We want a small battery-driven tracked carrier, steered by radio by someone walking beside it. It's for fit-out contractors and hire yards who move machines, safes and tiles through finished buildings. They buy a bare base from our dealers and add a platform. Count on 120 a year. It carries 1,500 kg, platform included, at up to 4 km/h, and takes short 40 degree ramps with that on board. It has to pass a 900 mm doorway, fit a lift 1.6 m deep, and stay under 500 mm high and 500 kg. Its belly must clear 35 mm thresholds. No marks on floors, and at most 70 kPa average under the tracks.

I need two hours of loaded driving on the level, and a full charge within four hours from a 230 V, 16 A socket. People will hose it down, so IP67. It must stand still on a ramp if the power goes, and one stuck contact mustn't defeat the emergency stop. A hire yard must be able to tension a track with hand tools.

Our platforms exist already. They sit on two forward-pointing 24 mm studs, 254 apart, and two sideways 24 mm pins, 682 further forward and 74 lower, on faces 312 apart. Each side latches in a 12 x 20 opening 33 ahead of the pin. A locking pin goes through an upright 24 x 36 slot, 128 behind the studs' root, in plates 492 apart over their outsides. The tow plate takes two M16, 100 apart. Aim for 9,000 euros to build. We're a plate and welding shop with a few machine tools and two welders, and special tooling has to pay for itself within a year.

The designer's answer:

**What a full load asks of each track**

I take 418 kg for the carrier with two batteries, so 1,918 kg moves, or 18.8 kN. With 6 % rolling resistance, each track needs about 0.6 kN on the level. Up 40 degrees it needs about 6.6 kN. Turning on the spot on dry concrete is worse: with a friction of 1, axles 876.5 apart and tracks 595 apart, 18.8 x 876.5 / (4 x 595) + 0.6 = 7.5 kN. The turn sets the peak torque, the ramp sets the brake, and the level run sets the battery.

**A hull between two 180 mm tracks**

Averaged over the axle distance, 180 mm tracks press with 18,800 / (2 x 180 x 876.5) = 60 kPa. Tracks 150 wide would give 72 kPa and fail. Tracks 230 wide would make the carrier 875 wide, which leaves a walking driver 12 mm a side in the doorway. With 180 the width is 775. The tracks are bought, in non-marking rubber with steel core bars.

The hull is 380 wide and narrows to 312 at the bow, where the platform's pins require it. Its belly lies 44 above the ground. The batteries stand in the middle, the charger in the bow, and the drives and electronics in a raised box at the rear.

**Motors in line with the sprockets**

A motor with its brake and encoder is 185 long. Set lengthwise, with a bevel box of about 100 on the sprocket's axis, it would run about 60 mm past the box front into the battery bay, and add a gear stage. Set crosswise on the sprocket axes, the two motors fit with 16 mm between them and need no extra gears.

The sprocket has 13 teeth and a pitch radius of 151 mm, so turning takes 7.5 x 151 = 1,130 Nm. The motor gives 7 Nm rated and 25 Nm peak. A 40:1 reducer at 90 % efficiency would peak at 900 Nm and stall on the ramp, which takes 1,000. The two-stage hub reducer of 54.4:1 gives 340 Nm rated and 1,220 peak, within its rating of 1,500. At 4 km/h the motor turns at 3,820 rpm, under its limit of 4,000.

The spring-applied brake of 25 Nm holds 1,360 Nm at the sprocket. The ramp asks for 18.8 x sin 40 / 2 x 151 = 910 Nm.

The reducer stands on a 14 mm ring, welded to the hull wall and then faced and bored. Eight M10 go in from outside, so a drive comes out sideways once its track and sprocket are off and its leads are undone. The sprocket is laser-cut from 20 mm wear plate.

**Plate frames that share the hull's stiffness**

The cost aim and the tooling limit rule out cast track frames. Each frame is a bent 5 mm shell in S355, closed by a flat inner plate. An end plate, an outrigger in line with the hull's bulkhead and two roller bosses join it to the 8 mm hull wall. Their ends stand half way into the wall, so the plates locate themselves and save welding time.

Sprung bogies would follow rough ground better, but add pivots and bushes for a machine that mostly runs on floors. I use two fixed rollers a side, each held by one M20 screw through a hollow axle. A hard polyethylene strip carries the track's upper run.

**An idler that can give way**

A grease cylinder would tension the track, but it needs a grease gun and seals that can leak. An M20 screw behind a flush cover needs only a hexagon key and spanners, or a ratchet in its 8 mm hexagon socket. It moves the idler through 50 mm, and a lock nut holds the setting.

Between screw and idler sits a coil spring of 18 mm wire, 245 long free and 206 fitted. At 382 N/mm it starts at 15 kN, above the 13.2 kN that the idler sees in reverse up the ramp (twice 6.6) and level with a turn on the spot (twice 7.5). After 12 mm of recoil it gives 19.5 kN, or 9.75 kN on each 6206 bearing, whose static rating is about 11.

The idler is the one casting among our own pieces. It is sand cast in ductile iron, 240 a year, from a pattern whose quote has yet to show that it pays back within a year; a welded spoked wheel would take hours from two welders.

**Batteries, wiring and the stop**

On the level the carrier uses about 1.25 kW at the tracks and 1.6 kW from the battery. One module of 48 V and 60 Ah lasts 1.8 hours, so there are two. End to end they would be 760 long in a bay of 510. Side by side they take 317 of the 364 between the walls, and lift out through the middle lid. Two bars screwed down on posts hold one module or both.

The inverters lie on the hull walls above their motors, which cools them and keeps the phase leads short. The charger gives its heat to the floor through an aluminium plate. Leads come ready made with plugs or lugs. Those from the bow to the rear pass edge-trimmed windows and lie in troughs beside the batteries. There are no hoses.

The stop button has two contacts, each in series with its own radio relay. One channel feeds the contactor and brakes. The other feeds the inverters' safe torque off and enables the coils' switches.

Lids are 3 mm sheet on soft foam, clamped on steel rings that set the squeeze. The lids' nuts are blind, and a membrane vents the hull.

**Building and servicing it**

Rings are welded to the bare walls and machined there. Frames are welded to the walls, then the hull is closed from the floor up and coated. Tensioners, yokes with their idlers, rollers and drives follow. The tracks are levered on with the idlers drawn back. The electronics come as one plate, lowered through the opening under the box lid; batteries and lids go on last.

**Check against the brief**

- Payload: two studs or pins alone would take 7.4 kN each. At 23.5 mm from the wall that bends a 24 mm pin to about 130 MPa, which S355 bears at rest. I estimate 160 MPa in the track frame in a loaded turn, and 280 MPa at a corner of the idler's slot if it turns on its end wheels alone. Jolts, and fatigue at these places and in the 8 mm wall round the pins, have to be worked out. To be tested.
- Speed: 4 km/h, met by calculation.
- Ramp of 40 degrees: missed for most loads that stand in the middle, otherwise to be tested. The torque is there for half a minute only; for an hour the drives climb about 10 degrees. The inverters warn the interface board before the torque fades; it then stops the carrier, sets the brakes and holds them until the motors have cooled, as the carrier would otherwise roll back. The ramp needs a grip of at least 0.84, so it must be dry. A new track sets the idler 12 mm further back, so the combined centre of gravity must stay below 426 / tan 40 = 508 mm. With the carrier's own at about 200, that of a full load in the middle must stay below (1,918 x 508 - 418 x 200) / 1,500 = 594 mm, which is little above the platform. Taller loads must stand uphill of the middle or stay off such ramps. Those heights are where it tips at rest; braking downhill tips it sooner. The carrier must not be sold without a plate that shows for each slope how high a load's centre of gravity may lie and where it must stand, with braking counted in, and that bars steep ramps when wet and anyone from standing downhill. Its blank, 80 x 120 in stainless steel, is glued beside the rear panel, where the driver turns the key. The model still lacks its figures, which have to be worked out and tested. A tilt switch would act too late at the top of a ramp, where the carrier drops over the edge at once.
- Turning: 1,130 of 1,220 Nm is a thin margin on an assumed friction, chosen to keep motors of 4.4 kW in all. It stays open until the friction is measured; if that is higher, the motors need more peak torque. Side load then comes on top of the track's pull at the idlers' bearings and may use up their margin. That sum is due before release, with larger bearings if it fails. To be tested.
- Size: width 775 of 900, length about 1,390 of 1,600 and height 447 of 500, all met.
- Mass: the design figure is 380 kg with one battery, and the sum of the parts is 390 with one and 418 with two. Both are under 500; to be weighed.
- Threshold: 44 mm clear for 35, met.
- Floors: non-marking tracks at 60 kPa of 70, met.
- Driving time: about 3.5 hours by calculation, to be tested.
- Charging: 120 Ah at 40 A takes three hours, which leaves one of the four for the taper, and draws about 10 A of 16, met.
- IP67: to be tested, lids above all, and with a hose too, as IP67 covers immersion but not jets.
- Standing on a ramp: the brakes hold 1.5 times the need, met while the tracks grip and the load keeps to the height above.
- Emergency stop: two channels, met in the circuit and to be proved by fault tests.
- Track tension by hand tools: even at the spring's 15 kN the M20 screw takes about 0.2 x 20 x 15 = 60 Nm, met.
- Recoil spring: about 860 MPa at full recoil is close to what this steel bears, so it needs a fatigue test.
- Platform and tow plate: studs 254 apart, pins 682 ahead and 74 lower on faces 312 apart, latches 12 x 20 at 33, slots 24 x 36 at 128 in plates 492 apart, M16 100 apart; all given sizes are met.
- Build cost: not costed; quotes and the two welders' hours have to be set against the 9,000 euros. Cut and bent plate, bought drives and tracks, fixed rollers and a single casting pattern serve it, at 120 a year.

For the buyer: is it enough if most loads must stand uphill of the middle or stay off 40 degree ramps?

design.py (build123d, millimetres) builds the pieces and their assembly, and ends with product, the parts list, where each made piece names the folder of its shop programs. Its other words: bodies: what moves as one, the first standing still; joins: how the copies of a body hold; joints: a tree, each at 0 in the pose drawn; stops: copies that meet at the end of a range; couples: gears, screws, belts and cables; rolls: how it runs on the floor; springs: their two ends; cables: drawn only; order: each copy with the way it comes from, and how far; show: about six seconds of the product at work; along: threaded on before the wire is fixed; carries: the load of its use; yearly: how many are made in a year; spec: the ratings, loads, sizes and flows of such a product; drives: what moves each axis; tools: tool points with their payload; tolerances: datums, sizes and fits that matter, by piece. Part 1 of 3:

FILE: design.py
"""Battery-electric tracked load carrier, 1,500 kg class. +x is forward, +y left."""

import math

from build123d import *


SIDES = (1, -1)  # left, right
PAYLOAD = 1500  # kg

# Tracks, 180 x 72 x 37 links
AXLE_X, AXLE_Z = 438.25, 175
TRACK_Y, TRACK_W = 297.5, 180
RIDGE_R, BAND_IN, GROOVE_R, BAND_OUT = 107, 134, 148, 155
LINKS, TEETH, LUGS = 37, 13, 28
LINK_PITCH = 4 * AXLE_X / (LINKS - TEETH)  # 73, where a new track has 72 and runs with the idler 12 further back
PITCH_R = TEETH * LINK_PITCH / (2 * math.pi)
LUG_ROWS = ((1, -8), (-1, -47))  # side of the band, place of the first lug
LUG_R, LUG_SWEEP, LUG_INNER, LUG_OUTER = 171, 27, 22, 38  # the radius at which lugs are spaced, their slant and their widths

# Hull
WALL_T, FLOOR_T, DECK_T, BULKHEAD_T = 8, 5, 4, 6
HULL_Y, BOW_Y = 190, 156  # outer faces
HULL_IN, BOW_IN = HULL_Y - WALL_T, BOW_Y - WALL_T
BELLY_Z = 44
FLOOR_Z = BELLY_Z + FLOOR_T
FACE_X = 626  # front and rear faces
SHOULDER_X = 341
BOW_X = SHOULDER_X + HULL_Y - BOW_Y
BOX_X = -260  # front face of the raised box
BOX_IN = BOX_X - BULKHEAD_T
BULKHEAD_X = 250
TAIL_X, TAIL_Z = -560, 239
NOSE_X, NOSE_Z = 527, 179
RAKE = math.atan2(NOSE_Z - BELLY_Z, FACE_X - NOSE_X)
FIT = 0.2  # play of plates that stand between two walls
BETWEEN_WALLS = 2 * (HULL_IN - FIT)
LEAD_IN = 0.5  # chamfer at the mouth of a bore
HITCH_Y, HITCH_Z, HITCH_T = 50, 175, 20
STUD_Y, STUD_Z, STUD_D, STUD_L = 127, 413, 24, 46  # platform studs
PIN_X, PIN_Z, PIN_D, PIN_L = 422, 339, 24, 35  # platform pins
WELD_PLAY, WELD_BEVEL = 0.3, 4  # of what is welded into a hole or slot; the bevel for a seam that lies flush
CATCH_T = 15
BRACKET_Y, BRACKET_Z, BRACKET_X, BRACKET_T = 246, 384, -388, 8
EAR_Y = 196
DOUBLER_T, DOUBLER_IN, DOUBLER_LOW = 8, 108, 371

# Decks and lids
LID_T, GASKET_T, GASKET_GAP = 3, 6, 4  # soft closed-cell EPDM sponge (50 kPa when squeezed by a third), self-adhesive; the welded decks are straightened to 0.5
GASKET_W, GASKET_EAR = 10, (30, 22)  # a narrow band hardly bows its lid; ears keep the stops in place
GASKET_STOP, STOP_HOLE = (8.4, 14), 13.6  # steel rings on which the screws clamp, and the holes in the gaskets that grip them
LID_Z, BOX_LID_Z = 366, 437
DECK_Z, BOX_Z = LID_Z - LID_T - GASKET_GAP, BOX_LID_Z - LID_T - GASKET_GAP
BOW_CREASE, BOW_SLOPE = 450, 9.5
BOX_CREASE, BOX_SLOPE = -485, 6.5
MID_SCREWS = [(x, s * 155) for x in (-228, 220) for s in SIDES]
BOW_SCREWS = [(236, s * 95) for s in SIDES]
BOX_SCREWS = [(-284, s * 140) for s in SIDES]
BOW_SLOPE_SCREWS = [(114, s * 125) for s in SIDES]  # down the slope from the crease
BOX_SLOPE_SCREWS = [(88, s * 140) for s in SIDES]
MID_OPENING = (-212, 204, 166, 20)  # from x, to x, half width, corner radius
BOW_OPENING = (268, 96, 118, 12)  # from x, to the distance down the slope, half width, corner radius
BOX_OPENING = (-298, 70, 166, 12)
CLINCH_HOLE, CLINCH_THREAD = 8.75, 10

# Lamps, nose cover and rear panel
HOOD_W, HOOD_T, HOOD_RISE = 164, 3, 15
LAMP_W, LAMP_H, LAMP_L, LAMP_DROP = 148, 34, 23.5, 23
LAMP_SCREW_Y, LAMP_SCREW_DROP = 60, 32
LAMP_BOSS, LAMP_SLEEVE, LAMP_HOLE = 9, (10, 12), 11  # screw bosses, the lead's sleeve, and its hole, which passes the plug
SEALED_X = FACE_X + GASKET_GAP  # backs of the lamps and the nose cover, on their gaskets
NOSE_TOP, NOSE_HALF, NOSE_CORNER = 254, 141, (20, 24)
NOSE_STUDS = [(-104, 194), (104, 194), (0, 238)]
INLET_Y, INLET_Z, INLET_D = -74, 228, 28
AERIAL_Y, AERIAL_Z, AERIAL_D = 118, 279, 12
RECESS_W, RECESS_H, RECESS_Z, RECESS_T, PANEL_X = 154, 96, 303, 2, -598
DISPLAY_AT, DISPLAY_D = (-42, 309), 52
STOP_AT = (25, 298)
KEYS_AT = [(60, 332), (60, 289)]
PANEL_HOLE = 22.3
SEAL_T, SEAL_GAP = 1, 0.8  # flat seals under the panel parts
VENT_AT, VENT_D = (-590, -125, TAIL_Z), 12  # under the rear overhang
LOAD_PLATE, LOAD_PLATE_AT = (80, 120, 1), (130, 335)  # beside the panel; for the loads that each slope allows

# Track frames, about the middle plane of their track
FRAME_T, FRAME_R, FRAME_Y = 5, 10, 67
FRAME_IN = FRAME_Y - FRAME_T
FRAME_REAR, FRAME_FRONT, FRAME_LOW, FRAME_TOP = -265, 478, 61, 265
ROLLER_X, ROLLER_R = (-125, 125), 52
ROLLER_Z = AXLE_Z - BAND_IN + ROLLER_R
PLUG_HOLES = [(137 + 80 * k, 228.5) for k in range(5)]
IDLER_SLOT_X = 280  # the slot's rear end clears the idler when it is drawn right back and recoils
COVER_X, COVER_L, COVER_LOW, COVER_IN, SEAM = -100, 166, 177, 12, 1
COVER_SCREW_X, COVER_SCREW_Z = 71, 215
TAB_T = 8
HULL_SIDE, TONGUE_L, TONGUE_RELIEF = HULL_Y - TRACK_Y, WALL_T / 2, 12  # tongues and bosses stand half way into the hull's wall, and are welded from inside
END_X, END_TOP = FRAME_REAR - BULKHEAD_T / 2, FRAME_TOP - 2
OUTRIGGER_X, OUTRIGGER_T = BULKHEAD_X + BULKHEAD_T / 2, 10  # in line with the bulkhead
TIE_LOW, YOKE_WAY = 80, (128, 222)  # lower edge of outrigger and stop plate; the opening for the yoke
BOSS_D, BOSS_L, BOSS_THREAD = 40, TONGUE_L - HULL_SIDE - FRAME_IN, 32
STOP_X, STOP_T = -50, 15  # front face of the tensioner's stop plate
SKID_W, SKID_T, SKID_Y, SKID_RISE = 25, 4, 49, 14
SLIDE_X, SLIDE_L, SLIDE_W, SLIDE_T, SLIDE_PITCH = 135, 280, 60, 16, 100
SLIDE_RAMP, SLIDE_HOLE = 6, (5.5, 12, 10)  # hole, counterbore and its depth
RAIL_T, RAIL_PLAY = 12, 1  # a frame is welded round a gauge in the place of its yoke and axles
UPPER_RAIL, LOWER_RAIL = (120, 472, 40), (175, 455, 16)  # from x, to x, height

# Rollers, idlers and tensioners
BEARING_BORE, BEARING_OD, BEARING_W, BALL_PCD, BALL_D = 30, 62, 16, 46, 9.5  # 6206-2RS
SEAT_D = BEARING_OD - 0.02  # between M7 and N7, since the outer rings turn; shoulder and spacer locate them
LIP_D, LIP_W, LIP_GAP = 40, 7, 1.5  # shaft seal 40 x 62 x 7 in the bearing's seat, and the grease room behind it
SEAT_L = BEARING_W + LIP_GAP + LIP_W
AXLE_D, SPACER_L, SPACER_NOSE, END_PLAY = 29.99, 11, 36.8, 0.5
SPACER_RING, SPACER_SEAT = (29.5, 2), (33.1, 2.8)  # bore and cord of the O-ring under a spacer; diameter and depth of its seat
WHEEL_BORE, SPACER_BORE, YOKE_BORE = 50, 30.1, 30.3
WHEEL_GAP = END_PLAY + SPACER_L - LIP_GAP - LIP_W  # beside a wheel
ROLLER_HALF = FRAME_IN - WHEEL_GAP
ROLLER_WAIST, ROLLER_BORE, WAIST_HALF, TREAD_IN = 46, 34, 26, 40
ROLLER_AXLE_L, ROLLER_AXLE_BORE, ROLLER_SCREW_L = 2 * FRAME_IN - 0.5, 20.5, 160
BAR_T, BAR_H, BAR_REAR, BAR_NOSE = 12, 50, 230, 27
BAR_IN = FRAME_IN - RAIL_PLAY - BAR_T
CROSS_T = 20
IDLER_HALF = BAR_IN - WHEEL_GAP
IDLER_HUB, IDLER_RIM, IDLER_W, IDLER_WEB, IDLER_SPOKES = 84, 16, 24, 12, 6
IDLER_AXLE_L = 120
SPRING_WIRE, SPRING_D, SPRING_COILS, SPRING_FREE, SPRING_L, RECOIL = 18, 90, 7.5, 245, 206, 12
SPRING_X = BAR_REAR - SPRING_L
ROD_D, ROD_L, ROD_BORE, ROD_THREAD = 52, SPRING_L + 54, (22, 58), 40  # the rod centres the spring
TAKE_UP = (-40, 10)
ADJUSTER_AF, ADJUSTER_JOURNAL = 30, 16
ADJUSTER_HEX, ADJUSTER_L = SPRING_X - CROSS_T + TAKE_UP[0] - STOP_X, SPRING_X + TAKE_UP[1] + 4 - STOP_X  # the hexagon ends the spring seat's way back
ADJUSTER_RELIEF = (16.4, 6)
ADJUSTER_PLAIN, ADJUSTER_TAIL = 10, 42  # behind the hexagon: plain, then M16 for the lock nut
ADJUSTER_SOCKET = (8, 10)  # across flats and depth, for a ratchet

# Wheel drives; their z is the distance from the hull's middle plane
RING_T, RING_D, RING_BORE, RING_LEDGE = 14, 220, 152, 6  # the ledge takes the inner weld
O_RING, GROOVE_W, RING_SEAT = (158, 2.5), 3.3, 1.9  # bore and cord; width and depth of its groove, inside the screws
DRIVE_PCD, SPROCKET_PCD, DRIVE_SCREWS = 180, 182, 8
SPINDLE_FLANGE, DOWEL = 17, (8, 20)
SPROCKET_T, SPROCKET_BORE, SPROCKET_TIP = 20, 160, 157
FLANGE_Y, CAP_Y, CAP_D = HULL_Y + RING_T, 374, 146
MODULES, SUN_TEETH, PLANET_TEETH = (1, 1.5), (14, 16), (52, 31)  # first and second stage
RING_TEETH = [sun + 2 * planet for sun, planet in zip(SUN_TEETH, PLANET_TEETH)]
ORBIT = [module * (sun + planet) / 2 for module, sun, planet in zip(MODULES, SUN_TEETH, PLANET_TEETH)]
STAGE_Y = ((349, 361), (318, 340))
FIRST_TURN = 180 / RING_TEETH[1]
PLANET_AT = [[360 * round(k * (sun + ring) / 3) / (sun + ring) for k in range(3)] for sun, ring in zip(SUN_TEETH, RING_TEETH)]  # the meshing places nearest to even thirds
CARRIER_RATIO = -RING_TEETH[1] / SUN_TEETH[1]
RATIO = CARRIER_RATIO - RING_TEETH[0] / SUN_TEETH[0] * (1 - CARRIER_RATIO)  # -54.4
CUP_Y, CONE_Y = (262.75, 277), (239, 300.75)  # back faces of the two 30212 bearings
MOTOR_Y, SHIELD_Y, BRAKE_Y, MOTOR_D, MOTOR_PCD = 193, 88, 76, 150, 139
SUN_SHAFT_D, SPINDLE_BORE, INPUT_SEAL_Y = 14, 28, MOTOR_Y + 28  # shaft seal 14 x 28 x 7, which keeps the oil from motor and brake
TERMINAL_Y, TERMINAL_PITCH = 130, 18

# Batteries
BATTERY_X, BATTERY = -5, (380, 150, 243)
RIB_T, RIB_H = 10, 25  # the ribs stiffen the floor, and keep a dent in it away from the cells
TRAY_T, TRAY_PLAY, TRAY_RIM, TRAY_FLARE, PAD_T = 2, 0.7, 22, (20, 30), 3  # the flare: its length and angle
TRAY_Z = FLOOR_Z + RIB_H
BATTERY_Z = TRAY_Z + TRAY_T + PAD_T - 0.4
BATTERY_TOP = BATTERY_Z + BATTERY[2]
CLAMP_X, CLAMP, CLAMP_Z = (BATTERY_X - 90, BATTERY_X + 90), (40, 150, 6), BATTERY_TOP + GASKET_GAP
POST_D, POST_L, POST_TIP, POST_THREAD = 16, CLAMP_Z - TRAY_Z, (12, 6), 18
BATTERY_Y = (POST_D + BATTERY[1]) / 2 + TRAY_PLAY
PLUG_X, PLUG = -145, (40, 80, 28)

# Electrics
POWER_D, PHASE_D, SIGNAL_D = 10, 8, 5
WINDOW_Y, WINDOW_Z, WINDOW, TRIM_T = 83, 328, (150, 36, 10), 2  # for the leads between the bays, plugs and all: length, height and radius; their edge trim
GUARD_L, GUARD_W, GUARD_H, GUARD_T, GUARD_Z = 360, 15, 22, 2, 316  # troughs under the deck's lip, past which the batteries lift out
WELD_STUD_L, STUD_HOLE, FOOT_HOLE = 25, 9, 7  # the wider hole clears a weld stud's collar
PLATE_X, PLATE_L, PLATE_W, PLATE_T, PLATE_Z = -422, 236, 220, 6, 278
PLATE_BAR, PLATE_BARS, PLATE_SCREW_Y = (BETWEEN_WALLS, 25, 10), (-526, -318), 98
PLATE_SCREWS = [(x, s * PLATE_SCREW_Y) for x in PLATE_BARS for s in SIDES]
FOOT_T, CASE_H = 4, 46  # of the units' feet; of fuse box and contactor
POLE_H, POLE_D, POLE_STUD = 54, 20, 16  # the faces of all M8 terminals lie this high above the plate
POLE_Z = PLATE_Z + POLE_H
FUSE_X, FUSE_BOX = -342, (60, 140, CASE_H)
FUSE_SCREWS = [(FUSE_X, s * 80) for s in SIDES]
PLUS_POLES, MINUS_POLES, FUSED_POLE = [(-324, s * 22) for s in SIDES], [(-324, s * 56) for s in SIDES], (-360, 0)
CONTACTOR_X = -425
CONTACTOR_IN, CONTACTOR_OUT = (CONTACTOR_X + 15, 0), (CONTACTOR_X - 15, 0)
CONTACTOR_SCREWS = [(CONTACTOR_X, s * 32) for s in SIDES]
BUSBAR_W, BUSBAR_T = 20, 3
INVERTER_Z, INVERTER = 345, (150, 110, 42)  # on the hull's walls, above the motors
INVERTER_STUDS = [(a * 66, b * 46) for a in SIDES for b in SIDES]
INVERTER_POLE, INVERTER_POLE_Y, INVERTER_PLUG = 43, 124, 20  # as one faces it, minus and the encoder's plug lie so far to the right, plus and the control plug to the left
RECEIVER_AT = (-415, 76)
RECEIVER_SCREWS = [(RECEIVER_AT[0] + a * 35, RECEIVER_AT[1]) for a in SIDES]
BOARD_AT, BOARD, STANDOFF = (-499, 0), (76, 170, 1.6), 10
BOARD_HOLES = [(a * 34, b * 81) for a in SIDES for b in SIDES] + [(a * 20, 0) for a in SIDES]
BOARD_Z = PLATE_Z + STANDOFF
SOCKETS = {"left inverter": (-32, 62), "keys": (-32, 37), "stop": (-32, 14), "rear lamp": (-32, -6), "display": (-32, -24), "right inverter": (-32, -62),
           "receiver": (32, 24), "contactor": (32, -10), "supply": (32, -28),
           "left brake": (-10, 79), "right brake": (-10, -79), "front lamp": (6, -79), "charger": (0, -66), "battery": (0, -54)}
CONVERTER_Y = 97
CHARGER_X, CHARGER, CHARGER_PITCH, SPREADER = 395, (220, 160, 80), 190, (244, 230, 8)
CHARGER_Z = FLOOR_Z + SPREADER[2]
CHARGER_STUDS = [(CHARGER_X + a * CHARGER_PITCH / 2, s * CHARGER_PITCH / 2) for a in SIDES for s in SIDES]
MAINS_FUSE_Z, MAINS_FUSE_SCREWS = 282, [(s * 35, 0) for s in SIDES]
EARTH_X, EARTH_Z = 545, 200

# Tubular lug 25 mm2, M8
PALM_HOLE, PALM_W, PALM_T = 8.4, 14, 2
BARREL_D, BARREL_BORE, BARREL_L, BARREL_END = 9, 7, 13, 27  # the end: from the stud's axis

# Crimp ring terminal M6 of the earth lead
RING_TERMINAL_HOLE = 6.4  # hole in the ring
RING_TERMINAL_B = 12  # ring's outer diameter
RING_TERMINAL_T = 0.8  # ring thickness
RING_TERMINAL_F = 11  # from the stud's axis to the sleeve
RING_TERMINAL_H = 10.5  # sleeve length
RING_TERMINAL_BARREL = 4.0  # barrel's outer diameter; its bore is BARREL - 2 T
RING_TERMINAL_BARRELL = 4.8  # barrel length
RING_TERMINAL_SLEEVE = 4.9  # sleeve diameter before crimping

UP = (Align.CENTER, Align.CENTER, Align.MIN)
DOWN = (Align.CENTER, Align.CENTER, Align.MAX)


# Sketches and places


def outline(points):
    """A face through the corners (u, v) or (u, v, radius)."""
    with BuildSketch() as face:
        Polygon(*[p[:2] for p in points], align=None)
        for u, v, *radius in points:
            if radius:
                fillet(face.vertices().sort_by_distance((u, v, 0))[0], radius[0])
    return face.sketch


def mirrored(half):
    """The corners of one half, and their mirror images across the u axis."""
    return half + [(u, -v, *radius) for u, v, *radius in reversed(half)]


def parallel(line, gap):
    """A line of straights, moved to its left by gap."""
    lefts = [Vector(a[1] - b[1], b[0] - a[0]).normalized() for a, b in zip(line, line[1:])]
    shifts = [(a + b) * (gap / (1 + a.dot(b))) for a, b in zip(lefts[:1] + lefts, lefts + lefts[-1:])]
    return [(u + shift.X, v + shift.Y) for (u, v), shift in zip(line, shifts)]


def bent(line, t, r):
    """The section of sheet that lies left of the line (right, if t is negative), with the inside radius r."""
    near, far = list(line), parallel(line, t)
    for k, (a, b, c) in enumerate(zip(line, line[1:], line[2:]), 1):
        outside = t * ((b[0] - a[0]) * (c[1] - b[1]) - (b[1] - a[1]) * (c[0] - b[0])) > 0
        near[k], far[k] = (*near[k], r + abs(t) * outside), (*far[k], r + abs(t) * (not outside))
    return outline(near + far[::-1])


def polar(radius, degrees):
    return radius * math.cos(math.radians(degrees)), radius * math.sin(math.radians(degrees))


def circle_of(diameter, count, first):
    return [polar(diameter / 2, first + 360 * k / count) for k in range(count)]


def lathe(points):
    """A half section through the corners (radius, z), to revolve about z."""
    return Plane.XZ * outline(points)


def gear(teeth, module, tip=0.8, root=1.15, thinner=0.15):
    """Involute stub teeth of 20 degrees, one of them on +x."""
    pitch = module * teeth / 2
    base = pitch * math.cos(math.radians(20))
    involute = lambda r: math.tan(a := math.acos(min(base / r, 1))) - a
    half = lambda r: math.degrees((math.pi * module / 2 - thinner) / (2 * pitch) + involute(pitch) - involute(r))
    radii = (pitch - root * module, pitch - 0.4 * module, pitch + 0.15 * module, pitch + tip * module)
    flanks = [(r, -half(r)) for r in radii] + [(r, half(r)) for r in reversed(radii)]
    return outline([polar(r, a + 360 * k / teeth) for k in range(teeth) for r, a in flanks])


def top_rim(plate, bore):
    """The upper edge of a bore through a plate."""
    return plate.edges().filter_by(GeomType.CIRCLE).filter_by(lambda edge: abs(2 * edge.radius - bore) < 0.01).sort_by(Axis.Z)[-1]


def facing(point, way):
    """A place whose z points that way."""
    return Plane(point, z_dir=way).location


def outward(side, x, z, y=0):
    """A place on one side of the carrier: z points outward, y up."""
    return Plane((x, side * y, z), x_dir=(-side, 0, 0), z_dir=(0, side, 0)).location


def endward(end, x, y, z):
    """A place on the front (1) or rear (-1) face: z points out of it, y up."""
    return Plane((x, y, z), x_dir=(0, end, 0), z_dir=(end, 0, 0)).location


def slope(crease, z, degrees):
    """The sloping part of a deck: x runs down the slope from the crease."""
    end, (c, s) = math.copysign(1, crease), polar(1, degrees)
    return Plane((crease, 0, z), x_dir=(end * c, 0, -s), z_dir=(end * s, 0, c))


BOW_PLANE, BOX_PLANE = slope(BOW_CREASE, DECK_Z, BOW_SLOPE), slope(BOX_CREASE, BOX_Z, BOX_SLOPE)
BOW_EDGE_Z = DECK_Z - (FACE_X - BOW_CREASE) * math.tan(math.radians(BOW_SLOPE))
BOX_EDGE_Z = BOX_Z - (FACE_X + BOX_CREASE) * math.tan(math.radians(BOX_SLOPE))
DECK_LINE = [(BOX_X, DECK_Z), (BOW_CREASE, DECK_Z), (FACE_X, BOW_EDGE_Z), (FACE_X, NOSE_Z)]
BOX_LINE = [(TAIL_X + FLOOR_T, TAIL_Z), (-FACE_X, TAIL_Z), (-FACE_X, BOX_EDGE_Z), (BOX_CREASE, BOX_Z), (BOX_IN, BOX_Z)]
NOSE_END = (FACE_X - 1.5, NOSE_Z - 1.5 * math.tan(RAKE))
FLOOR_LINE = [(TAIL_X, TAIL_Z), (TAIL_X, 128), (-532, 96), (-410, BELLY_Z), (NOSE_X, BELLY_Z), NOSE_END]
HOOD_Z = {1: BOW_EDGE_Z + HOOD_RISE, -1: BOX_EDGE_Z + HOOD_RISE}
DRIVE_HOLES, DOWEL_AT = circle_of(DRIVE_PCD, DRIVE_SCREWS, 0), polar(DRIVE_PCD / 2, 112.5)
SPROCKET_HOLES = circle_of(SPROCKET_PCD, DRIVE_SCREWS, 22.5)
MOTOR_HOLES = circle_of(MOTOR_PCD, 4, 45)
END_SPAN, OUTRIGGER_SPAN = (FRAME_LOW, END_TOP), (TIE_LOW, FRAME_TOP - FRAME_T)  # where they meet the hull


# Hull weldment


def make_hull_wall():
    under = parallel(BOX_LINE, -DECK_T)
    front = SHOULDER_X - FLOOR_T * math.sqrt(0.5)
    with BuildPart() as wall:
        with BuildSketch(Plane.XZ):
            add(outline([(front, BELLY_Z), (front, DECK_Z - DECK_T), (BOX_IN, DECK_Z - DECK_T), under[4], under[3], (*under[2], DECK_T), (DECK_T - FACE_X, 368),
                         (-700, 268, 32), (-679, 208, 20), (-589, 157), (-560, BELLY_Z, 140)]))
            add(outline([(-645, 282, 14), (-682, 282, 16), (-668, 212, 10), (-645, 212, 10)]), mode=Mode.SUBTRACT)  # lashing eye
            with Locations((-AXLE_X, AXLE_Z)):
                Circle(RING_BORE / 2 + RING_LEDGE, mode=Mode.SUBTRACT)
            with Locations(*[(x, ROLLER_Z) for x in ROLLER_X]):
                Circle((BOSS_D + WELD_PLAY) / 2, mode=Mode.SUBTRACT)
            for x, t, (low, high) in ((END_X, BULKHEAD_T, END_SPAN), (OUTRIGGER_X, OUTRIGGER_T, OUTRIGGER_SPAN)):
                with Locations((x, (low + high) / 2)):
                    Rectangle(t + 2, high - low - 2 * TONGUE_RELIEF + 2, mode=Mode.SUBTRACT)  # for the track frame's tongues
        extrude(amount=WALL_T / 2, both=True)
    return wall.part


def make_bow_wall():
    under = parallel(DECK_LINE, -DECK_T)
    ear_z = 148
    with BuildPart() as wall:
        with BuildSketch(Plane.XZ):
            add(outline([(BOW_X, BELLY_Z), (NOSE_X, BELLY_Z, 12), (NOSE_X + (ear_z - BELLY_Z) / math.tan(RAKE), ear_z), (685, 185, 20), (699, 262, 30), (FACE_X - DECK_T, 294),
                         (*under[2], DECK_T), under[1], (BOW_X, DECK_Z - DECK_T)]))
            add(outline([(648, 262, 14), (684, 258, 16), (671, 192, 10), (648, 192, 10)]), mode=Mode.SUBTRACT)  # lashing eye
            with Locations((PIN_X, PIN_Z)):
                Circle((PIN_D + WELD_PLAY) / 2, mode=Mode.SUBTRACT)
        extrude(amount=WALL_T / 2, both=True)
    return wall.part


def make_shoulder_strip():
    with BuildPart() as strip:
        with BuildSketch(Plane.XZ):
            Rectangle((HULL_Y - BOW_Y) * math.sqrt(2), DECK_Z - DECK_T - BELLY_Z, align=(Align.CENTER, Align.MIN))
        extrude(amount=FLOOR_T / 2, both=True)
    return strip.part


def make_floor():
    shoulder = SHOULDER_X + HULL_Y - FLOOR_T * math.sqrt(2) - FIT / 2  # x + y along the shoulder strips
    wide, narrow = HULL_IN - FIT, BOW_IN - FIT
    with BuildPart() as floor:
        extrude(Plane.XZ * bent(FLOOR_LINE, FLOOR_T, 10), amount=wide, both=True)
        extrude(outline(mirrored([(-FACE_X, wide + 5), (shoulder - wide - 5, wide + 5), (BOW_X - 0.5, shoulder - BOW_X + 0.5), (BOW_X - 0.5, narrow), (FACE_X, narrow)])), amount=BOX_Z, mode=Mode.INTERSECT)
        with BuildSketch(Plane.YZ.offset(TAIL_X)):
            with Locations(*[(s * HITCH_Y, HITCH_Z) for s in SIDES]):
                Circle(8.75)
        extrude(amount=FLOOR_T, mode=Mode.SUBTRACT)
    return floor.part


def middle_opening(grow=0):
    rear, front, half, radius = MID_OPENING
    return outline(mirrored([(rear - grow, half + grow, radius + grow), (front + grow, half + grow, radius + grow)]))


def creased_opening(end, grow=0, beyond=10):
    """The opening in the bow's (1) or the box's (-1) deck: its level part and its part down the slope, each drawn on beyond the crease."""
    (start, reach, half, radius), crease = (BOW_OPENING, BOW_CREASE) if end > 0 else (BOX_OPENING, BOX_CREASE)
    return (outline(mirrored([(start - end * grow, half + grow, radius + grow), (crease + end * beyond, half + grow)])[::end]),
            outline(mirrored([(-beyond, half + grow), (reach + grow, half + grow, radius + grow)])))


def make_main_deck():
    level, down = creased_opening(1)
    with BuildPart() as deck:
        extrude(Plane.XZ * bent(DECK_LINE, -DECK_T, DECK_T), amount=HULL_Y, both=True)
        extrude(outline(mirrored([(BOX_X - 5, HULL_Y + 5), (SHOULDER_X - 5, HULL_Y + 5), (BOW_X, BOW_Y), (FACE_X + 5, BOW_Y)])), amount=BOX_Z, mode=Mode.INTERSECT)
        with BuildSketch(Plane.XY.offset(DECK_Z)):
            add([middle_opening(), level])
            with Locations(*MID_SCREWS, *BOW_SCREWS):
                Circle(CLINCH_HOLE / 2)
        extrude(amount=-10, mode=Mode.SUBTRACT)
        with BuildSketch(BOW_PLANE):
            add(down)
            with Locations(*BOW_SLOPE_SCREWS):
                Circle(CLINCH_HOLE / 2)
        extrude(amount=-10, mode=Mode.SUBTRACT)
        with BuildSketch(Plane.YZ.offset(FACE_X)):
            with Locations(*[(s * (BOW_IN - FIT + 10), 296) for s in SIDES]):
                Rectangle(20, 200, align=(Align.CENTER, Align.MAX))  # the face passes between the eyes
            add(nose_holes(8.5))
            with Locations((AERIAL_Y, AERIAL_Z)):
                Circle(AERIAL_D / 2 + 0.25)
            add(lamp_holes(1))
        extrude(amount=-DECK_T, mode=Mode.SUBTRACT)
    return deck.part


def nose_holes(at_studs):
    with BuildSketch() as holes:
        with Locations(*NOSE_STUDS):
            Circle(at_studs / 2)
        with Locations((INLET_Y, INLET_Z)):
            Circle(INLET_D / 2 + 0.5)
    return holes.sketch


def lamp_holes(end):
    with BuildSketch() as holes:
        with Locations((0, HOOD_Z[end] - LAMP_SCREW_DROP)):
            Circle(LAMP_HOLE / 2)
            with GridLocations(2 * LAMP_SCREW_Y, 0, 2, 1):
                Circle(2.75)
    return holes.sketch


def make_box_deck():
    level, down = creased_opening(-1)
    with BuildPart() as deck:
        extrude(Plane.XZ * bent(BOX_LINE, -DECK_T, DECK_T), amount=HULL_Y, both=True)
        with BuildSketch(Plane.XY.offset(BOX_Z)):
            add(level)
            with Locations(*BOX_SCREWS):
                Circle(CLINCH_HOLE / 2)
        extrude(amount=-10, mode=Mode.SUBTRACT)
        with BuildSketch(BOX_PLANE):
            add(down)
            with Locations(*BOX_SLOPE_SCREWS):
                Circle(CLINCH_HOLE / 2)
        extrude(amount=-10, mode=Mode.SUBTRACT)
        with BuildSketch(Plane.YZ.offset(-FACE_X)):
            with Locations(*[(s * (HULL_IN - FIT + 10), 380) for s in SIDES]):
                Rectangle(20, 200, align=(Align.CENTER, Align.MAX))  # the face passes between the eyes
        extrude(amount=80, mode=Mode.SUBTRACT)
        with BuildSketch(Plane.YZ.offset(-FACE_X)):
            with Locations((0, RECESS_Z)):
                RectangleRounded(RECESS_W, RECESS_H, 6)
            add(lamp_holes(-1))
        extrude(amount=DECK_T, mode=Mode.SUBTRACT)
        with Locations(VENT_AT):
            Cylinder(VENT_D / 2 + 0.25, DECK_T, align=UP, mode=Mode.SUBTRACT)
    return deck.part


def make_box_front():
    wide = HULL_IN - FIT
    half = [(wide, FLOOR_Z), (wide, BRACKET_Z - 6), (150, BRACKET_Z - 6), (150, BRACKET_Z), (EAR_Y, BRACKET_Z), (EAR_Y, BOX_Z)]
    with BuildPart() as plate:
        with BuildSketch(Plane.YZ):
            add(outline(half + [(-y, z) for y, z in reversed(half)]))
            for y, radius in ((STUD_Y, (STUD_D + WELD_PLAY) / 2), (CONVERTER_Y, 2.75), (171, 4)):
                with Locations((y, STUD_Z), (-y, STUD_Z)):
                    Circle(radius, mode=Mode.SUBTRACT)
            add(lead_windows(), mode=Mode.SUBTRACT)
        extrude(amount=-BULKHEAD_T)
    return plate.part


def make_corner_doubler():  # stiffens the box front at a stud, and closes its slot and hole from inside
    top = BOX_Z - DECK_T
    with BuildPart() as doubler:
        with BuildSketch(Plane.YZ):
            add(outline([(DOUBLER_IN, DOUBLER_LOW, 8), (HULL_IN, DOUBLER_LOW), (HULL_IN, top), (DOUBLER_IN, top)]))
            SlotCenterPoint((STUD_Y, top), (STUD_Y, STUD_Z), STUD_D + WELD_PLAY, mode=Mode.SUBTRACT)  # the deck closes it, 1 above the stud, and is welded to both
        extrude(amount=DOUBLER_T / 2, both=True)
    return doubler.part


def lead_windows():  # they also join the bays to one vent
    with BuildSketch() as windows:
        with Locations((WINDOW_Y, WINDOW_Z), (-WINDOW_Y, WINDOW_Z)):
            RectangleRounded(*WINDOW)
    return windows.sketch


def make_bulkhead():
    with BuildPart() as plate:
        with BuildSketch(Plane.YZ):
            add(outline([(s * (HULL_IN - FIT), z) for s, z in ((1, FLOOR_Z), (1, DECK_Z - DECK_T), (-1, DECK_Z - DECK_T), (-1, FLOOR_Z))]))
            add(lead_windows(), mode=Mode.SUBTRACT)
            with Locations((0, MAINS_FUSE_Z)), Locations(*MAINS_FUSE_SCREWS):
                Circle(2.5, mode=Mode.SUBTRACT)  # M5
        extrude(amount=BULKHEAD_T)
    return plate.part


def make_drive_ring():
    with BuildPart() as ring:
        with BuildSketch():
            Circle(RING_D / 2)
            Circle(RING_BORE / 2, mode=Mode.SUBTRACT)  # pilot of the reducer
            with Locations(*DRIVE_HOLES):
                Circle(5, mode=Mode.SUBTRACT)  # M10; the wall closes them
            with Locations(DOWEL_AT):
                Circle(DOWEL[0] / 2, mode=Mode.SUBTRACT)
        extrude(amount=RING_T)
        chamfer(top_rim(ring, RING_BORE), LEAD_IN)
        with BuildSketch(Plane.XY.offset(RING_T)):
            Circle(O_RING[0] / 2 + GROOVE_W)
            Circle(O_RING[0] / 2, mode=Mode.SUBTRACT)
        extrude(amount=-RING_SEAT, mode=Mode.SUBTRACT)
    return ring.part


def make_hitch_pad():
    with BuildPart() as pad:
        with BuildSketch():
            RectangleRounded(2 * HITCH_Y + 60, 60, 10)
            with GridLocations(2 * HITCH_Y, 0, 2, 1):
                Circle(8, mode=Mode.SUBTRACT)  # M16
        extrude(amount=HITCH_T)
    return pad.part


def make_plate_bar():
    with BuildPart() as bar:
        Box(*PLATE_BAR, align=DOWN)
        with GridLocations(2 * PLATE_SCREW_Y, 0, 2, 1):
            Hole(3)  # M6
    return bar.part


def make_cable_guard():
    with BuildPart() as guard:
        extrude(Plane.YZ * bent([(0, 0), (-GUARD_W, 0), (-GUARD_W, GUARD_H)], -GUARD_T, GUARD_T), amount=GUARD_L / 2, both=True)
    return guard.part


def make_lock_bracket(side):
    start = (BOX_X - 4.5, EAR_Y)
    inner = BRACKET_Y - BRACKET_T
    line = [start, (start[0] - (inner - EAR_Y) / math.tan(math.radians(32)), inner), (-464, inner), (-464, HULL_Y)]
    with BuildPart() as bracket:
        extrude(Plane.XY.offset(BRACKET_Z) * bent(line, -BRACKET_T, 10), amount=80)
        with BuildSketch(Plane.XZ):
            add(outline([(-480, BRACKET_Z), (-250, BRACKET_Z), (-250, BOX_Z), (BRACKET_X + 28, BOX_Z, 15), (BRACKET_X, 455, 22), (BRACKET_X - 28, BOX_Z, 15), (-480, BOX_Z)]))
            with Locations((BRACKET_X, 414)):
                SlotOverall(36, 24, rotation=90, mode=Mode.SUBTRACT)  # for the platform's locking pin
            with Locations((BRACKET_X - 35, 402), (BRACKET_X + 35, 402)):
                Circle(4, mode=Mode.SUBTRACT)
        extrude(amount=-BRACKET_Y - 5, mode=Mode.INTERSECT)
        if side < 0:
            mirror(about=Plane.XZ, mode=Mode.REPLACE)
    return bracket.part


def weld_end(diameter, wall):
    """The start of a round piece's half section, bevelled for its seam. A pin goes through its wall at full diameter, and is welded all round on both faces."""
    return [(0, -wall), (diameter / 2 - WELD_BEVEL, -wall), (diameter / 2, WELD_BEVEL - wall)]


STUD_SECTION = [*weld_end(STUD_D, BULKHEAD_T + DOUBLER_T), (STUD_D / 2, STUD_L - 14), (5, STUD_L), (0, STUD_L)]
PIN_SECTION = [*weld_end(PIN_D, WALL_T), (PIN_D / 2, PIN_L - 3), (PIN_D / 2 - 3, PIN_L), (0, PIN_L)]


def make_platform_stud():
    with BuildPart() as stud:
        revolve(lathe(STUD_SECTION), Axis.Z)
    return stud.part


def make_platform_pin():
    with BuildPart() as pin:
        revolve(lathe(PIN_SECTION), Axis.Z)
    return pin.part


def make_platform_catch():
    with BuildPart() as catch:
        with BuildSketch(Plane.XZ):
            add(outline([(5, 20, 3), (30, 20, 20), (80, 12, 6), (80, -20, 30), (66, -42, 10), (28, -42, 10), (5, -22, 3)]))
            Circle(PIN_D / 2 + 3, mode=Mode.SUBTRACT)
            with Locations((33, 0)):
                RectangleRounded(12, 20, 2, mode=Mode.SUBTRACT)
        extrude(amount=CATCH_T / 2, both=True)
    return catch.part


def make_lamp_hood():
    back, half = 40, HOOD_W / 2
    with BuildPart() as hood:
        extrude(Plane.YZ * bent([(-half, -70), (-half, 0), (half, 0), (half, -70)], -HOOD_T, HOOD_T), amount=back, both=True)
        seat = -HOOD_RISE + back * math.tan(math.radians(BOW_SLOPE))
        extrude(Plane.XZ * outline([(-back, 5), (29, 5), (29, -8), (13, -62, 4), (0, -62), (0, -HOOD_RISE), (-back, seat)]), amount=HOOD_W, both=True, mode=Mode.INTERSECT)
    return hood.part


def channel(width, height, t):
    """The section of a channel with these inside sizes."""
    return bent([(-width / 2, height), (-width / 2, 0), (width / 2, 0), (width / 2, height)], -t, t)


RECESS_DEPTH = FACE_X - DECK_T + PANEL_X


def make_panel_recess():
    with BuildPart() as recess:
        extrude(Plane.YZ * channel(RECESS_H, RECESS_DEPTH, RECESS_T), amount=RECESS_W / 2, both=True)
        with BuildSketch():
            for (y, z), hole in ((DISPLAY_AT, DISPLAY_D + 0.5), *[(at, PANEL_HOLE) for at in (STOP_AT, *KEYS_AT)]):
                with Locations((-y, z - RECESS_Z)):
                    Circle(hole / 2)
        extrude(amount=-RECESS_T, mode=Mode.SUBTRACT)
    return recess.part


def make_recess_cheek():
    half = RECESS_H / 2 + RECESS_T
    with BuildPart() as cheek:
        extrude(Plane.YZ * outline([(-half, RECESS_DEPTH), (-half, -RECESS_T, 2 * RECESS_T), (half, -RECESS_T, 2 * RECESS_T), (half, RECESS_DEPTH)]), amount=RECESS_T / 2, both=True)
    return cheek.part


def make_battery_tray():
    length, width = BATTERY[0] + 2 * TRAY_PLAY, 2 * (BATTERY_Y + TRAY_PLAY) + BATTERY[1]
    up, out = polar(*TRAY_FLARE)
    with BuildPart() as tray:
        for plane, across, along in ((Plane.XZ, length, width), (Plane.YZ, width, length)):
            rim = [(across / 2, 0), (across / 2, TRAY_RIM), (across / 2 + out, TRAY_RIM + up)]
            extrude(plane * bent([(-u, v) for u, v in reversed(rim)] + rim, -TRAY_T, TRAY_T), amount=along / 2 - TRAY_T, both=True)
        with Locations(*[(x - BATTERY_X, 0) for x in CLAMP_X]):
            Hole((POST_D + WELD_PLAY) / 2)
    return tray.part


def make_tray_rib():
    with BuildPart() as rib:
        Box(BETWEEN_WALLS, RIB_T, RIB_H, align=UP)
    return rib.part


def make_clamp_post():  # the clamp is screwed down on it, and so holds one module as well as two
    tip, taper = POST_TIP
    with BuildPart() as post:
        revolve(lathe([(0, 0), (POST_D / 2, 0), (POST_D / 2, POST_L - taper), (tip / 2, POST_L), (0, POST_L)]), Axis.Z)
        with Locations((0, 0, POST_L)):
            Cylinder(4, POST_THREAD, align=DOWN, mode=Mode.SUBTRACT)  # M8
            Cylinder(3.4, POST_THREAD + 5, align=DOWN, mode=Mode.SUBTRACT)
    return post.part


# Lids and gaskets


def make_middle_lid():
    half, low = HULL_Y + 1, 318
    with BuildPart() as lid:
        extrude(Plane.YZ * bent([(-half, low), (-half, LID_Z - LID_T), (half, LID_Z - LID_T), (half, low)], LID_T, LID_T), amount=260, both=True)
        plan = [(-254, 165, 5), (-241, 182), (-241, 200), (233, 200), (233, 132, 5), (220, 114, 5)]
        extrude(outline(mirrored(plan)), amount=LID_Z + 5, mode=Mode.INTERSECT)
        with BuildSketch(Plane.XZ):
            add(outline([(233, 346), (209, low), (240, low - 5), (240, 346)]))
            add(outline([(-241, 346), (-217, low), (-250, low - 5), (-250, 346)]))
        extrude(amount=200, both=True, mode=Mode.SUBTRACT)
        with Locations(*[(x, y, LID_Z) for x, y in MID_SCREWS]):
            Hole(3.5, 5)
    return lid.part


def gasket_band(opening, rim, screws):
    """The band between an opening and its rim, with an ear round each screw's stop."""
    length, width = GASKET_EAR
    with BuildSketch() as band:
        add(rim)
        for u, v in screws:
            with Locations((u + math.copysign(length / 2, opening.bounding_box().center().X - u), v)):
                SlotCenterToCenter(length, width)
        add(opening, mode=Mode.SUBTRACT)
        with Locations(*screws):
            Circle(STOP_HOLE / 2, mode=Mode.SUBTRACT)
    return band.sketch


def make_middle_gasket():
    with BuildPart() as gasket:
        extrude(gasket_band(middle_opening(), middle_opening(GASKET_W), MID_SCREWS), amount=GASKET_T, dir=(0, 0, 1))
    return gasket.part


def creased(end, level, down, lift, t):
    """Sheet that follows the bow's (1) or the box's (-1) deck, lift above it, with these plans on the level and down the slope."""
    line, plane = (DECK_LINE[:3], BOW_PLANE) if end > 0 else (BOX_LINE[2:], BOX_PLANE)
    with BuildPart() as sheet:
        extrude(Plane.XY.offset(plane.origin.Z) * level, amount=15, both=True)
        extrude(plane * down, amount=15, both=True)
        extrude(Plane.XZ * bent(parallel(line, lift), t, t), amount=HULL_Y, both=True, mode=Mode.INTERSECT)
    return sheet.part


def creased_lid(end, plans, screws, slope_screws):
    with BuildSketch() as level:
        add(outline(mirrored(plans[0])))
        with Locations(*screws):
            Circle(3.5, mode=Mode.SUBTRACT)
    with BuildSketch() as down:
        add(outline(mirrored(plans[1])))
        with Locations(*[(u + 15, v) for u, v in slope_screws]):
            SlotOverall(37, 7, mode=Mode.SUBTRACT)  # open slots: the lid slides under these screws
    return creased(end, level.sketch, down.sketch, GASKET_GAP, LID_T)


def creased_gasket(end, *screws):
    return creased(end, *map(gasket_band, creased_opening(end), creased_opening(end, GASKET_W, beyond=5), screws), 0, GASKET_T)


BOW_LID = ([(223, 112, 5), (236, 130, 5), (236, 150, 5), (264, 178, 10), (306, 178, 25), (343, 144, 25), (BOW_CREASE + 5, 144)], [(-5, 144), (133, 144, 9), (133, 108, 6), (121, 93, 6)])
BOX_LID = ([(BOX_CREASE - 5, 186), (-298, 186, 10), (-270, 158, 10)], [(-5, 186), (76, 186, 10), (106, 160, 8), (106, 104, 5), (96, 92, 5)])


def make_bow_lid():
    return creased_lid(1, BOW_LID, BOW_SCREWS, BOW_SLOPE_SCREWS)


def make_bow_gasket():
    return creased_gasket(1, BOW_SCREWS, BOW_SLOPE_SCREWS)


def make_box_lid():
    return creased_lid(-1, BOX_LID, BOX_SCREWS, BOX_SLOPE_SCREWS)


def make_box_gasket():
    return creased_gasket(-1, BOX_SCREWS, BOX_SLOPE_SCREWS)


def make_gasket_stop():
    return make_ring(*GASKET_STOP, GASKET_GAP)


def make_lamp_gasket():
    with BuildPart() as gasket:
        with BuildSketch():
            with Locations((0, 2)):
                RectangleRounded(LAMP_W - 8, 22, 3)
            Circle(LAMP_SLEEVE[0] / 2, mode=Mode.SUBTRACT)
            with GridLocations(2 * LAMP_SCREW_Y, 0, 2, 1):
                Circle(LAMP_BOSS / 2, mode=Mode.SUBTRACT)
        extrude(amount=GASKET_T)
    return gasket.part


def make_load_plate():
    with BuildPart() as plate:
        with BuildSketch():
            RectangleRounded(*LOAD_PLATE[:2], 5)
        extrude(amount=LOAD_PLATE[2])
    return plate.part


def make_nose_cover():
    crease, low = 175, 58  # a knock bends the flap no further than the hull's nose, 6 behind it
    line = [(SEALED_X - (crease - low) / math.tan(RAKE), low), (SEALED_X, crease), (SEALED_X, NOSE_TOP)]
    with BuildPart() as cover:
        extrude(Plane.XZ * bent(line, -LID_T, LID_T), amount=NOSE_HALF, both=True)
        with BuildSketch(Plane.YZ.offset(SEALED_X)):
            for s in SIDES:
                add(outline([(s * (NOSE_HALF - NOSE_CORNER[0]), NOSE_TOP), (s * NOSE_HALF, NOSE_TOP), (s * NOSE_HALF, NOSE_TOP - NOSE_CORNER[1])]))
            with Locations((INLET_Y, INLET_Z)):
                Circle(INLET_D / 2 + 0.25)
        extrude(amount=LID_T, mode=Mode.SUBTRACT)
    return cover.part


def make_nose_gasket():
    half, top = NOSE_HALF - NOSE_CORNER[0], NOSE_TOP - 2
    with BuildPart() as gasket:
        with BuildSketch(Plane.YZ):
            add(outline([(half, NOSE_Z + 2, 4), (half, top, 4), (-half, top, 4), (-half, NOSE_Z + 2, 4)]))
            add(nose_holes(STOP_HOLE), mode=Mode.SUBTRACT)
        extrude(amount=GASKET_T)
    return gasket.part


# Track frames


def frame_side(top):
    """The side of a track frame, with a lobe under each roller."""
    lobes = [corner for x in ROLLER_X for corner in ((x - 70, FRAME_LOW, 20), (x - 40, 46, 20), (x + 40, 46, 20), (x + 70, FRAME_LOW, 20))]
    with BuildSketch() as side:
        add(outline([(FRAME_REAR, top), (FRAME_REAR, FRAME_LOW), *lobes, (398, FRAME_LOW, 20), (FRAME_FRONT, 142, 20), (FRAME_FRONT, top)]))
        with Locations(*PLUG_HOLES):
            Circle(5, mode=Mode.SUBTRACT)  # plug welds of the upper rail
    return Plane.XZ * side.sketch


def cover_side(grow):
    """The access cover as seen from the side, about its middle."""
    half, low = COVER_L / 2 + grow, COVER_LOW - grow
    return Plane.XZ * outline([(-half, FRAME_TOP + 5), (-half, low + 20, 4), (20 - half, low, 4), (half - 20, low, 4), (half, low + 20, 4), (half, FRAME_TOP + 5)])


def make_frame_shell(side):
    with BuildPart() as shell:
        extrude(Plane.YZ * bent([(-FRAME_Y, FRAME_TOP), (FRAME_Y, FRAME_TOP), (FRAME_Y, 40)], -FRAME_T, FRAME_R), amount=FRAME_FRONT + 5, both=True)
        extrude(frame_side(FRAME_TOP + 5), amount=FRAME_Y + 5, both=True, mode=Mode.INTERSECT)
        extrude(Pos(COVER_X, COVER_IN - SEAM) * cover_side(SEAM), amount=FRAME_Y, dir=(0, 1, 0), mode=Mode.SUBTRACT)
        with BuildSketch(Plane.XY.offset(FRAME_TOP)):
            add(outline(mirrored([(IDLER_SLOT_X, 20, 8), (FRAME_FRONT + 5, 20)])))  # the idler stands through the top
            with Locations((SLIDE_X, 0)), GridLocations(SLIDE_PITCH, 0, 3, 1):
                Circle(2.5)  # M5
        extrude(amount=-FRAME_T, mode=Mode.SUBTRACT)
        with BuildSketch(Plane.XZ.offset(-FRAME_Y)):
            with Locations((64, 169)):
                Rectangle(28, 5)
            with Locations(*[(x, ROLLER_Z - 40) for x in ROLLER_X]):
                SlotCenterToCenter(80, ROLLER_AXLE_BORE, rotation=90)
        extrude(amount=FRAME_T, mode=Mode.SUBTRACT)
        if side < 0:
            mirror(about=Plane.XZ, mode=Mode.REPLACE)
    return shell.part


def make_frame_plate():
    with BuildPart() as plate:
        extrude(frame_side(FRAME_TOP - FRAME_T), amount=FRAME_T / 2, both=True)
        with BuildSketch(Plane.XZ):
            with Locations(*[(x, ROLLER_Z) for x in ROLLER_X]):
                Circle((BOSS_D + WELD_PLAY) / 2)
            for low, high in ((TIE_LOW, YOKE_WAY[0]), (YOKE_WAY[1], FRAME_TOP)):
                with Locations((OUTRIGGER_X, (low + high) / 2)):
                    Rectangle(OUTRIGGER_T + WELD_PLAY, high - low + WELD_PLAY)  # for the outrigger's arms
        extrude(amount=FRAME_T, both=True, mode=Mode.SUBTRACT)
    return plate.part


def make_access_cover():
    with BuildPart() as cover:
        extrude(Plane.YZ * bent([(COVER_IN, FRAME_TOP), (FRAME_Y, FRAME_TOP), (FRAME_Y, COVER_LOW - 5)], -FRAME_T, FRAME_R), amount=COVER_L, both=True)
        extrude(cover_side(0), amount=FRAME_Y + 5, both=True, mode=Mode.INTERSECT)
        with BuildSketch(Plane.XZ.offset(-FRAME_Y)):
            with Locations((COVER_SCREW_X, COVER_SCREW_Z), (-COVER_SCREW_X, COVER_SCREW_Z)):
                Circle(3.5)
        extrude(amount=FRAME_T, mode=Mode.SUBTRACT)
    return cover.part


def make_cover_tab():
    with BuildPart() as tab:
        with BuildSketch():
            add(outline(mirrored([(-10, 10, 4), (32, 10, 4)])))  # the spring seat's ear passes under it
            Circle(3, mode=Mode.SUBTRACT)  # M6
        extrude(amount=-TAB_T)
    return tab.part


def tongue(low, high):
    """The corners of a plate's edge on the hull's wall, from the top down."""
    tip, upper, lower = HULL_SIDE - TONGUE_L, high - TONGUE_RELIEF, low + TONGUE_RELIEF
    return [(HULL_SIDE, high), (HULL_SIDE, upper), (tip, upper), (tip, lower), (HULL_SIDE, lower), (HULL_SIDE, low)]

def make_end_plate():
    arch = [(-44, FRAME_LOW, 4), (-34, 78, 6), (34, 78, 6), (44, FRAME_LOW, 4)]  # over the track's ridges
    with BuildPart() as plate:
        extrude(Plane.YZ * outline([*tongue(*END_SPAN), *arch, (FRAME_Y + 3, FRAME_LOW, 6), (FRAME_Y + 3, END_TOP, 14)]), amount=BULKHEAD_T / 2, both=True)
    return plate.part


def make_outrigger():  # carries the frame's front on the hull, and ties its cheeks above and below the yoke
    (sill, lintel), top = YOKE_WAY, OUTRIGGER_SPAN[1]
    rail, notch = FRAME_IN - RAIL_T - WELD_PLAY, AXLE_Z + BAR_H / 2 + RAIL_PLAY + UPPER_RAIL[2]
    lower_arm = [(FRAME_IN, TIE_LOW), (FRAME_IN, sill), (-FRAME_Y, sill)]
    upper_arm = [(-FRAME_Y, lintel), (-FRAME_IN, lintel), (-FRAME_IN, notch), (-rail, notch), (-rail, lintel), (rail, lintel), (rail, notch), (FRAME_IN, notch),
                 (FRAME_IN, top - 12), (FRAME_IN - 12, top)]
    with BuildPart() as plate:
        extrude(Plane.YZ * outline([*tongue(*OUTRIGGER_SPAN), *lower_arm, *upper_arm]), amount=OUTRIGGER_T / 2, both=True)
    return plate.part


def make_stop_plate():
    wide, low, top = FRAME_IN, TIE_LOW - AXLE_Z, FRAME_TOP - FRAME_T - AXLE_Z
    with BuildPart() as plate:
        with BuildSketch():
            add(outline([(-wide, low), (wide, low), (wide, top - 12), (wide - 12, top), (12 - wide, top), (-wide, top - 12)]))
            Circle(ADJUSTER_JOURNAL / 2 + 0.75, mode=Mode.SUBTRACT)
        extrude(amount=-STOP_T)
    return plate.part


def make_skid(rear, top, front):
    """A bent strip on the frame's top that keeps a slack track off its edge: lengths of the rear ramp, the top and the front ramp."""
    line = [(-rear - top / 2, 0), (-top / 2, SKID_RISE - SKID_T), (top / 2, SKID_RISE - SKID_T), (front + top / 2, 0)]
    with BuildPart() as skid:
        extrude(Plane.XZ * bent(line, SKID_T, SKID_T), amount=SKID_W / 2, both=True)
    return skid.part


def make_front_skid():
    return make_skid(60, 78, 26)


def make_rear_skid():
    return make_skid(22, 32, 22)


def make_rail(rear, front, height):
    with BuildPart() as rail:
        Box(front - rear, RAIL_T, height)
    return rail.part


def make_upper_rail():
    return make_rail(*UPPER_RAIL)


def make_lower_rail():
    return make_rail(*LOWER_RAIL)


def make_roller_boss():  # takes a roller's screw, and its load straight to the hull
    with BuildPart() as boss:
        Cylinder(BOSS_D / 2, BOSS_L, align=DOWN)
        chamfer(boss.edges().filter_by(GeomType.CIRCLE), LEAD_IN)
        for diameter, depth in ((20, BOSS_THREAD), (17.5, BOSS_THREAD + 6)):  # blind M20 and its core hole
            Cylinder(diameter / 2, depth, align=DOWN, mode=Mode.SUBTRACT)
    return boss.part


def make_track_slide():
    with BuildPart() as slide:
        Box(SLIDE_L, SLIDE_W, SLIDE_T, align=UP)
        chamfer(slide.edges().filter_by(Axis.Y).group_by(Axis.Z)[-1], SLIDE_RAMP)
        with Locations((0, 0, SLIDE_T)), GridLocations(SLIDE_PITCH, 0, 3, 1):
            CounterBoreHole(SLIDE_HOLE[0] / 2, SLIDE_HOLE[1] / 2, SLIDE_HOLE[2])
    return slide.part


# Rollers, idlers and tensioners


def bearing_seats(half, bore):
    """The bore of a wheel that is 2 x half wide, with a seat for a 6206 and its seal at each end."""
    seat, floor = SEAT_D / 2, half - SEAT_L
    return lathe([(0, -half), (seat + 0.8, -half), (seat, 0.8 - half), (seat, -floor), (bore / 2, -floor), (bore / 2, floor), (seat, floor), (seat, half - 0.8), (seat + 0.8, half), (0, half)])


def make_roller():
    half = [(ROLLER_WAIST / 2, WAIST_HALF), (ROLLER_R, TREAD_IN), (ROLLER_R, ROLLER_HALF - 2), (ROLLER_R - 2, ROLLER_HALF), (0, ROLLER_HALF)]
    with BuildPart() as roller:
        revolve(lathe(mirrored(half)), Axis.Z)
        revolve(bearing_seats(ROLLER_HALF, ROLLER_BORE), Axis.Z, mode=Mode.SUBTRACT)
        for s in SIDES:
            with Locations((0, 0, s * (ROLLER_HALF - SEAT_L))):
                Cylinder(WHEEL_BORE / 2, 2, mode=Mode.SUBTRACT)  # clears the inner ring
    return roller.part


def make_roller_axle():  # its screw goes right through, and draws it and the outer cheek against the boss
    with BuildPart() as axle:
        Cylinder(AXLE_D / 2, ROLLER_AXLE_L)
        chamfer(axle.edges().filter_by(GeomType.CIRCLE), 1)
        Hole(ROLLER_AXLE_BORE / 2)
    return axle.part


SPACER_OUTSIDE = [(SPACER_NOSE / 2, 0), (LIP_D / 2, 3), (LIP_D / 2, SPACER_L)]  # the nose opens the seal's lips


def make_spacer():  # the seal runs on it
    with BuildPart() as spacer:
        revolve(lathe([(0, 0), *SPACER_OUTSIDE, (0, SPACER_L)]), Axis.Z)
        Hole(SPACER_BORE / 2)
        Cylinder(SPACER_SEAT[0] / 2, SPACER_SEAT[1], align=UP, mode=Mode.SUBTRACT)
    return spacer.part


def idler_section(stock=0):
    """Half the idler's section, drafted from its middle plane; stock is left on the faces that are turned."""
    rim, hub, web, side = BAND_IN - IDLER_RIM, IDLER_HUB / 2, IDLER_WEB / 2, IDLER_W / 2 + stock
    tread = [(BAND_IN + stock, side), (BAND_IN + 1.2 * stock, 0)] if stock else [(BAND_IN - 1.5, side), (BAND_IN, side - 1.5)]
    flare = stock * 0.4
    half = [(0, IDLER_HALF + stock), (hub - stock * 0.05, IDLER_HALF + stock), (hub + 0.05 * (IDLER_HALF - web), web, 6), (rim - 0.4 * (IDLER_W / 2 - web), web, 4), (rim + flare, side), *tread]
    return lathe(half + [(r, -z, *radius) for r, z, *radius in reversed(half) if z])


def idler_windows():
    """The openings between the spokes, drafted both ways."""
    window = outline(mirrored([(56, 20, 8), (104, 46, 10)]))
    with BuildPart() as windows:
        for k in range(IDLER_SPOKES):
            for way in SIDES:
                extrude(Rot(0, 0, 360 * k / IDLER_SPOKES) * window, amount=way * IDLER_W, taper=-3)
    return windows.part


def make_idler():
    with BuildPart() as idler:
        revolve(idler_section(), Axis.Z)
        add(idler_windows(), mode=Mode.SUBTRACT)
        revolve(bearing_seats(IDLER_HALF, WHEEL_BORE), Axis.Z, mode=Mode.SUBTRACT)
    return idler.part


def make_idler_axle():
    with BuildPart() as axle:
        Cylinder(AXLE_D / 2, IDLER_AXLE_L)
        chamfer(axle.edges().filter_by(GeomType.CIRCLE), 1)
    return axle.part


def make_yoke_bar():
    with BuildPart() as bar:
        with BuildSketch():
            add(outline(mirrored([(BAR_REAR - AXLE_X, BAR_H / 2 - 3), (BAR_REAR - AXLE_X + 10, BAR_H / 2), (BAR_NOSE, BAR_H / 2, 12)])))
            Circle(YOKE_BORE / 2, mode=Mode.SUBTRACT)
        extrude(amount=BAR_T / 2, both=True)
        chamfer(top_rim(bar, YOKE_BORE), LEAD_IN)
        with Locations(facing((BAR_NOSE, 0, 0), (1, 0, 0))):
            Cylinder(3, BAR_NOSE, align=DOWN, mode=Mode.SUBTRACT)  # M6 set screw on the axle
    return bar.part


def spring_plate(half, hole):
    """A round seat for the recoil spring, with an ear to each side."""
    with BuildPart() as plate:
        with BuildSketch():
            Circle(SPRING_D / 2)
            Rectangle(2 * half, BAR_H - 6)
            Circle(hole / 2, mode=Mode.SUBTRACT)
        extrude(amount=CROSS_T)
    return plate.part


def make_cross_head():
    return spring_plate(BAR_IN, 21.5)


def make_spring_seat():  # M20; the frame's cheeks keep it from turning
    return spring_plate(FRAME_IN - RAIL_PLAY, 20)


ROD_OUTSIDE = [(8, ROD_L), (10, ROD_L - 2), (10, SPRING_L - RECOIL), (ROD_D / 2, SPRING_L - RECOIL)]  # M20 at its tip; the shoulder ends the recoil


def make_spring_rod():
    with BuildPart() as rod:
        revolve(lathe([*weld_end(ROD_D, 0), *ROD_OUTSIDE[::-1], (0, ROD_L)]), Axis.Z)
        Cylinder(ROD_BORE[0] / 2, ROD_BORE[1], align=UP, mode=Mode.SUBTRACT)  # room for the adjuster's tip
    return rod.part


def make_recoil_spring():
    return make_ring(SPRING_D - 2 * SPRING_WIRE, SPRING_D, SPRING_L)


def make_adjuster():
    journal = ADJUSTER_JOURNAL / 2
    relief, start = ADJUSTER_RELIEF[0] / 2, ADJUSTER_HEX + ADJUSTER_RELIEF[1]
    with BuildPart() as screw:
        with BuildSketch():
            RegularPolygon(ADJUSTER_AF / 2, 6, major_radius=False)
        extrude(amount=ADJUSTER_HEX)
        revolve(lathe([(0, -ADJUSTER_TAIL), (journal - 1.5, -ADJUSTER_TAIL), (journal, 1.5 - ADJUSTER_TAIL), (journal, 0),
                       (relief, 0), (relief, start), (10, start), (10, ADJUSTER_L - 2), (8, ADJUSTER_L), (0, ADJUSTER_L)]), Axis.Z)  # M20 from the relief to the tip
        with BuildSketch(Plane.XY.offset(-ADJUSTER_TAIL)):
            RegularPolygon(ADJUSTER_SOCKET[0] / 2, 6, major_radius=False)
        extrude(amount=ADJUSTER_SOCKET[1], mode=Mode.SUBTRACT)
        with Locations((0, 0, -ADJUSTER_TAIL)):
            Cylinder(ADJUSTER_SOCKET[0] / 2 - 0.1, ADJUSTER_SOCKET[1] + 3, align=UP, mode=Mode.SUBTRACT)  # takes the broach's chips
    return screw.part
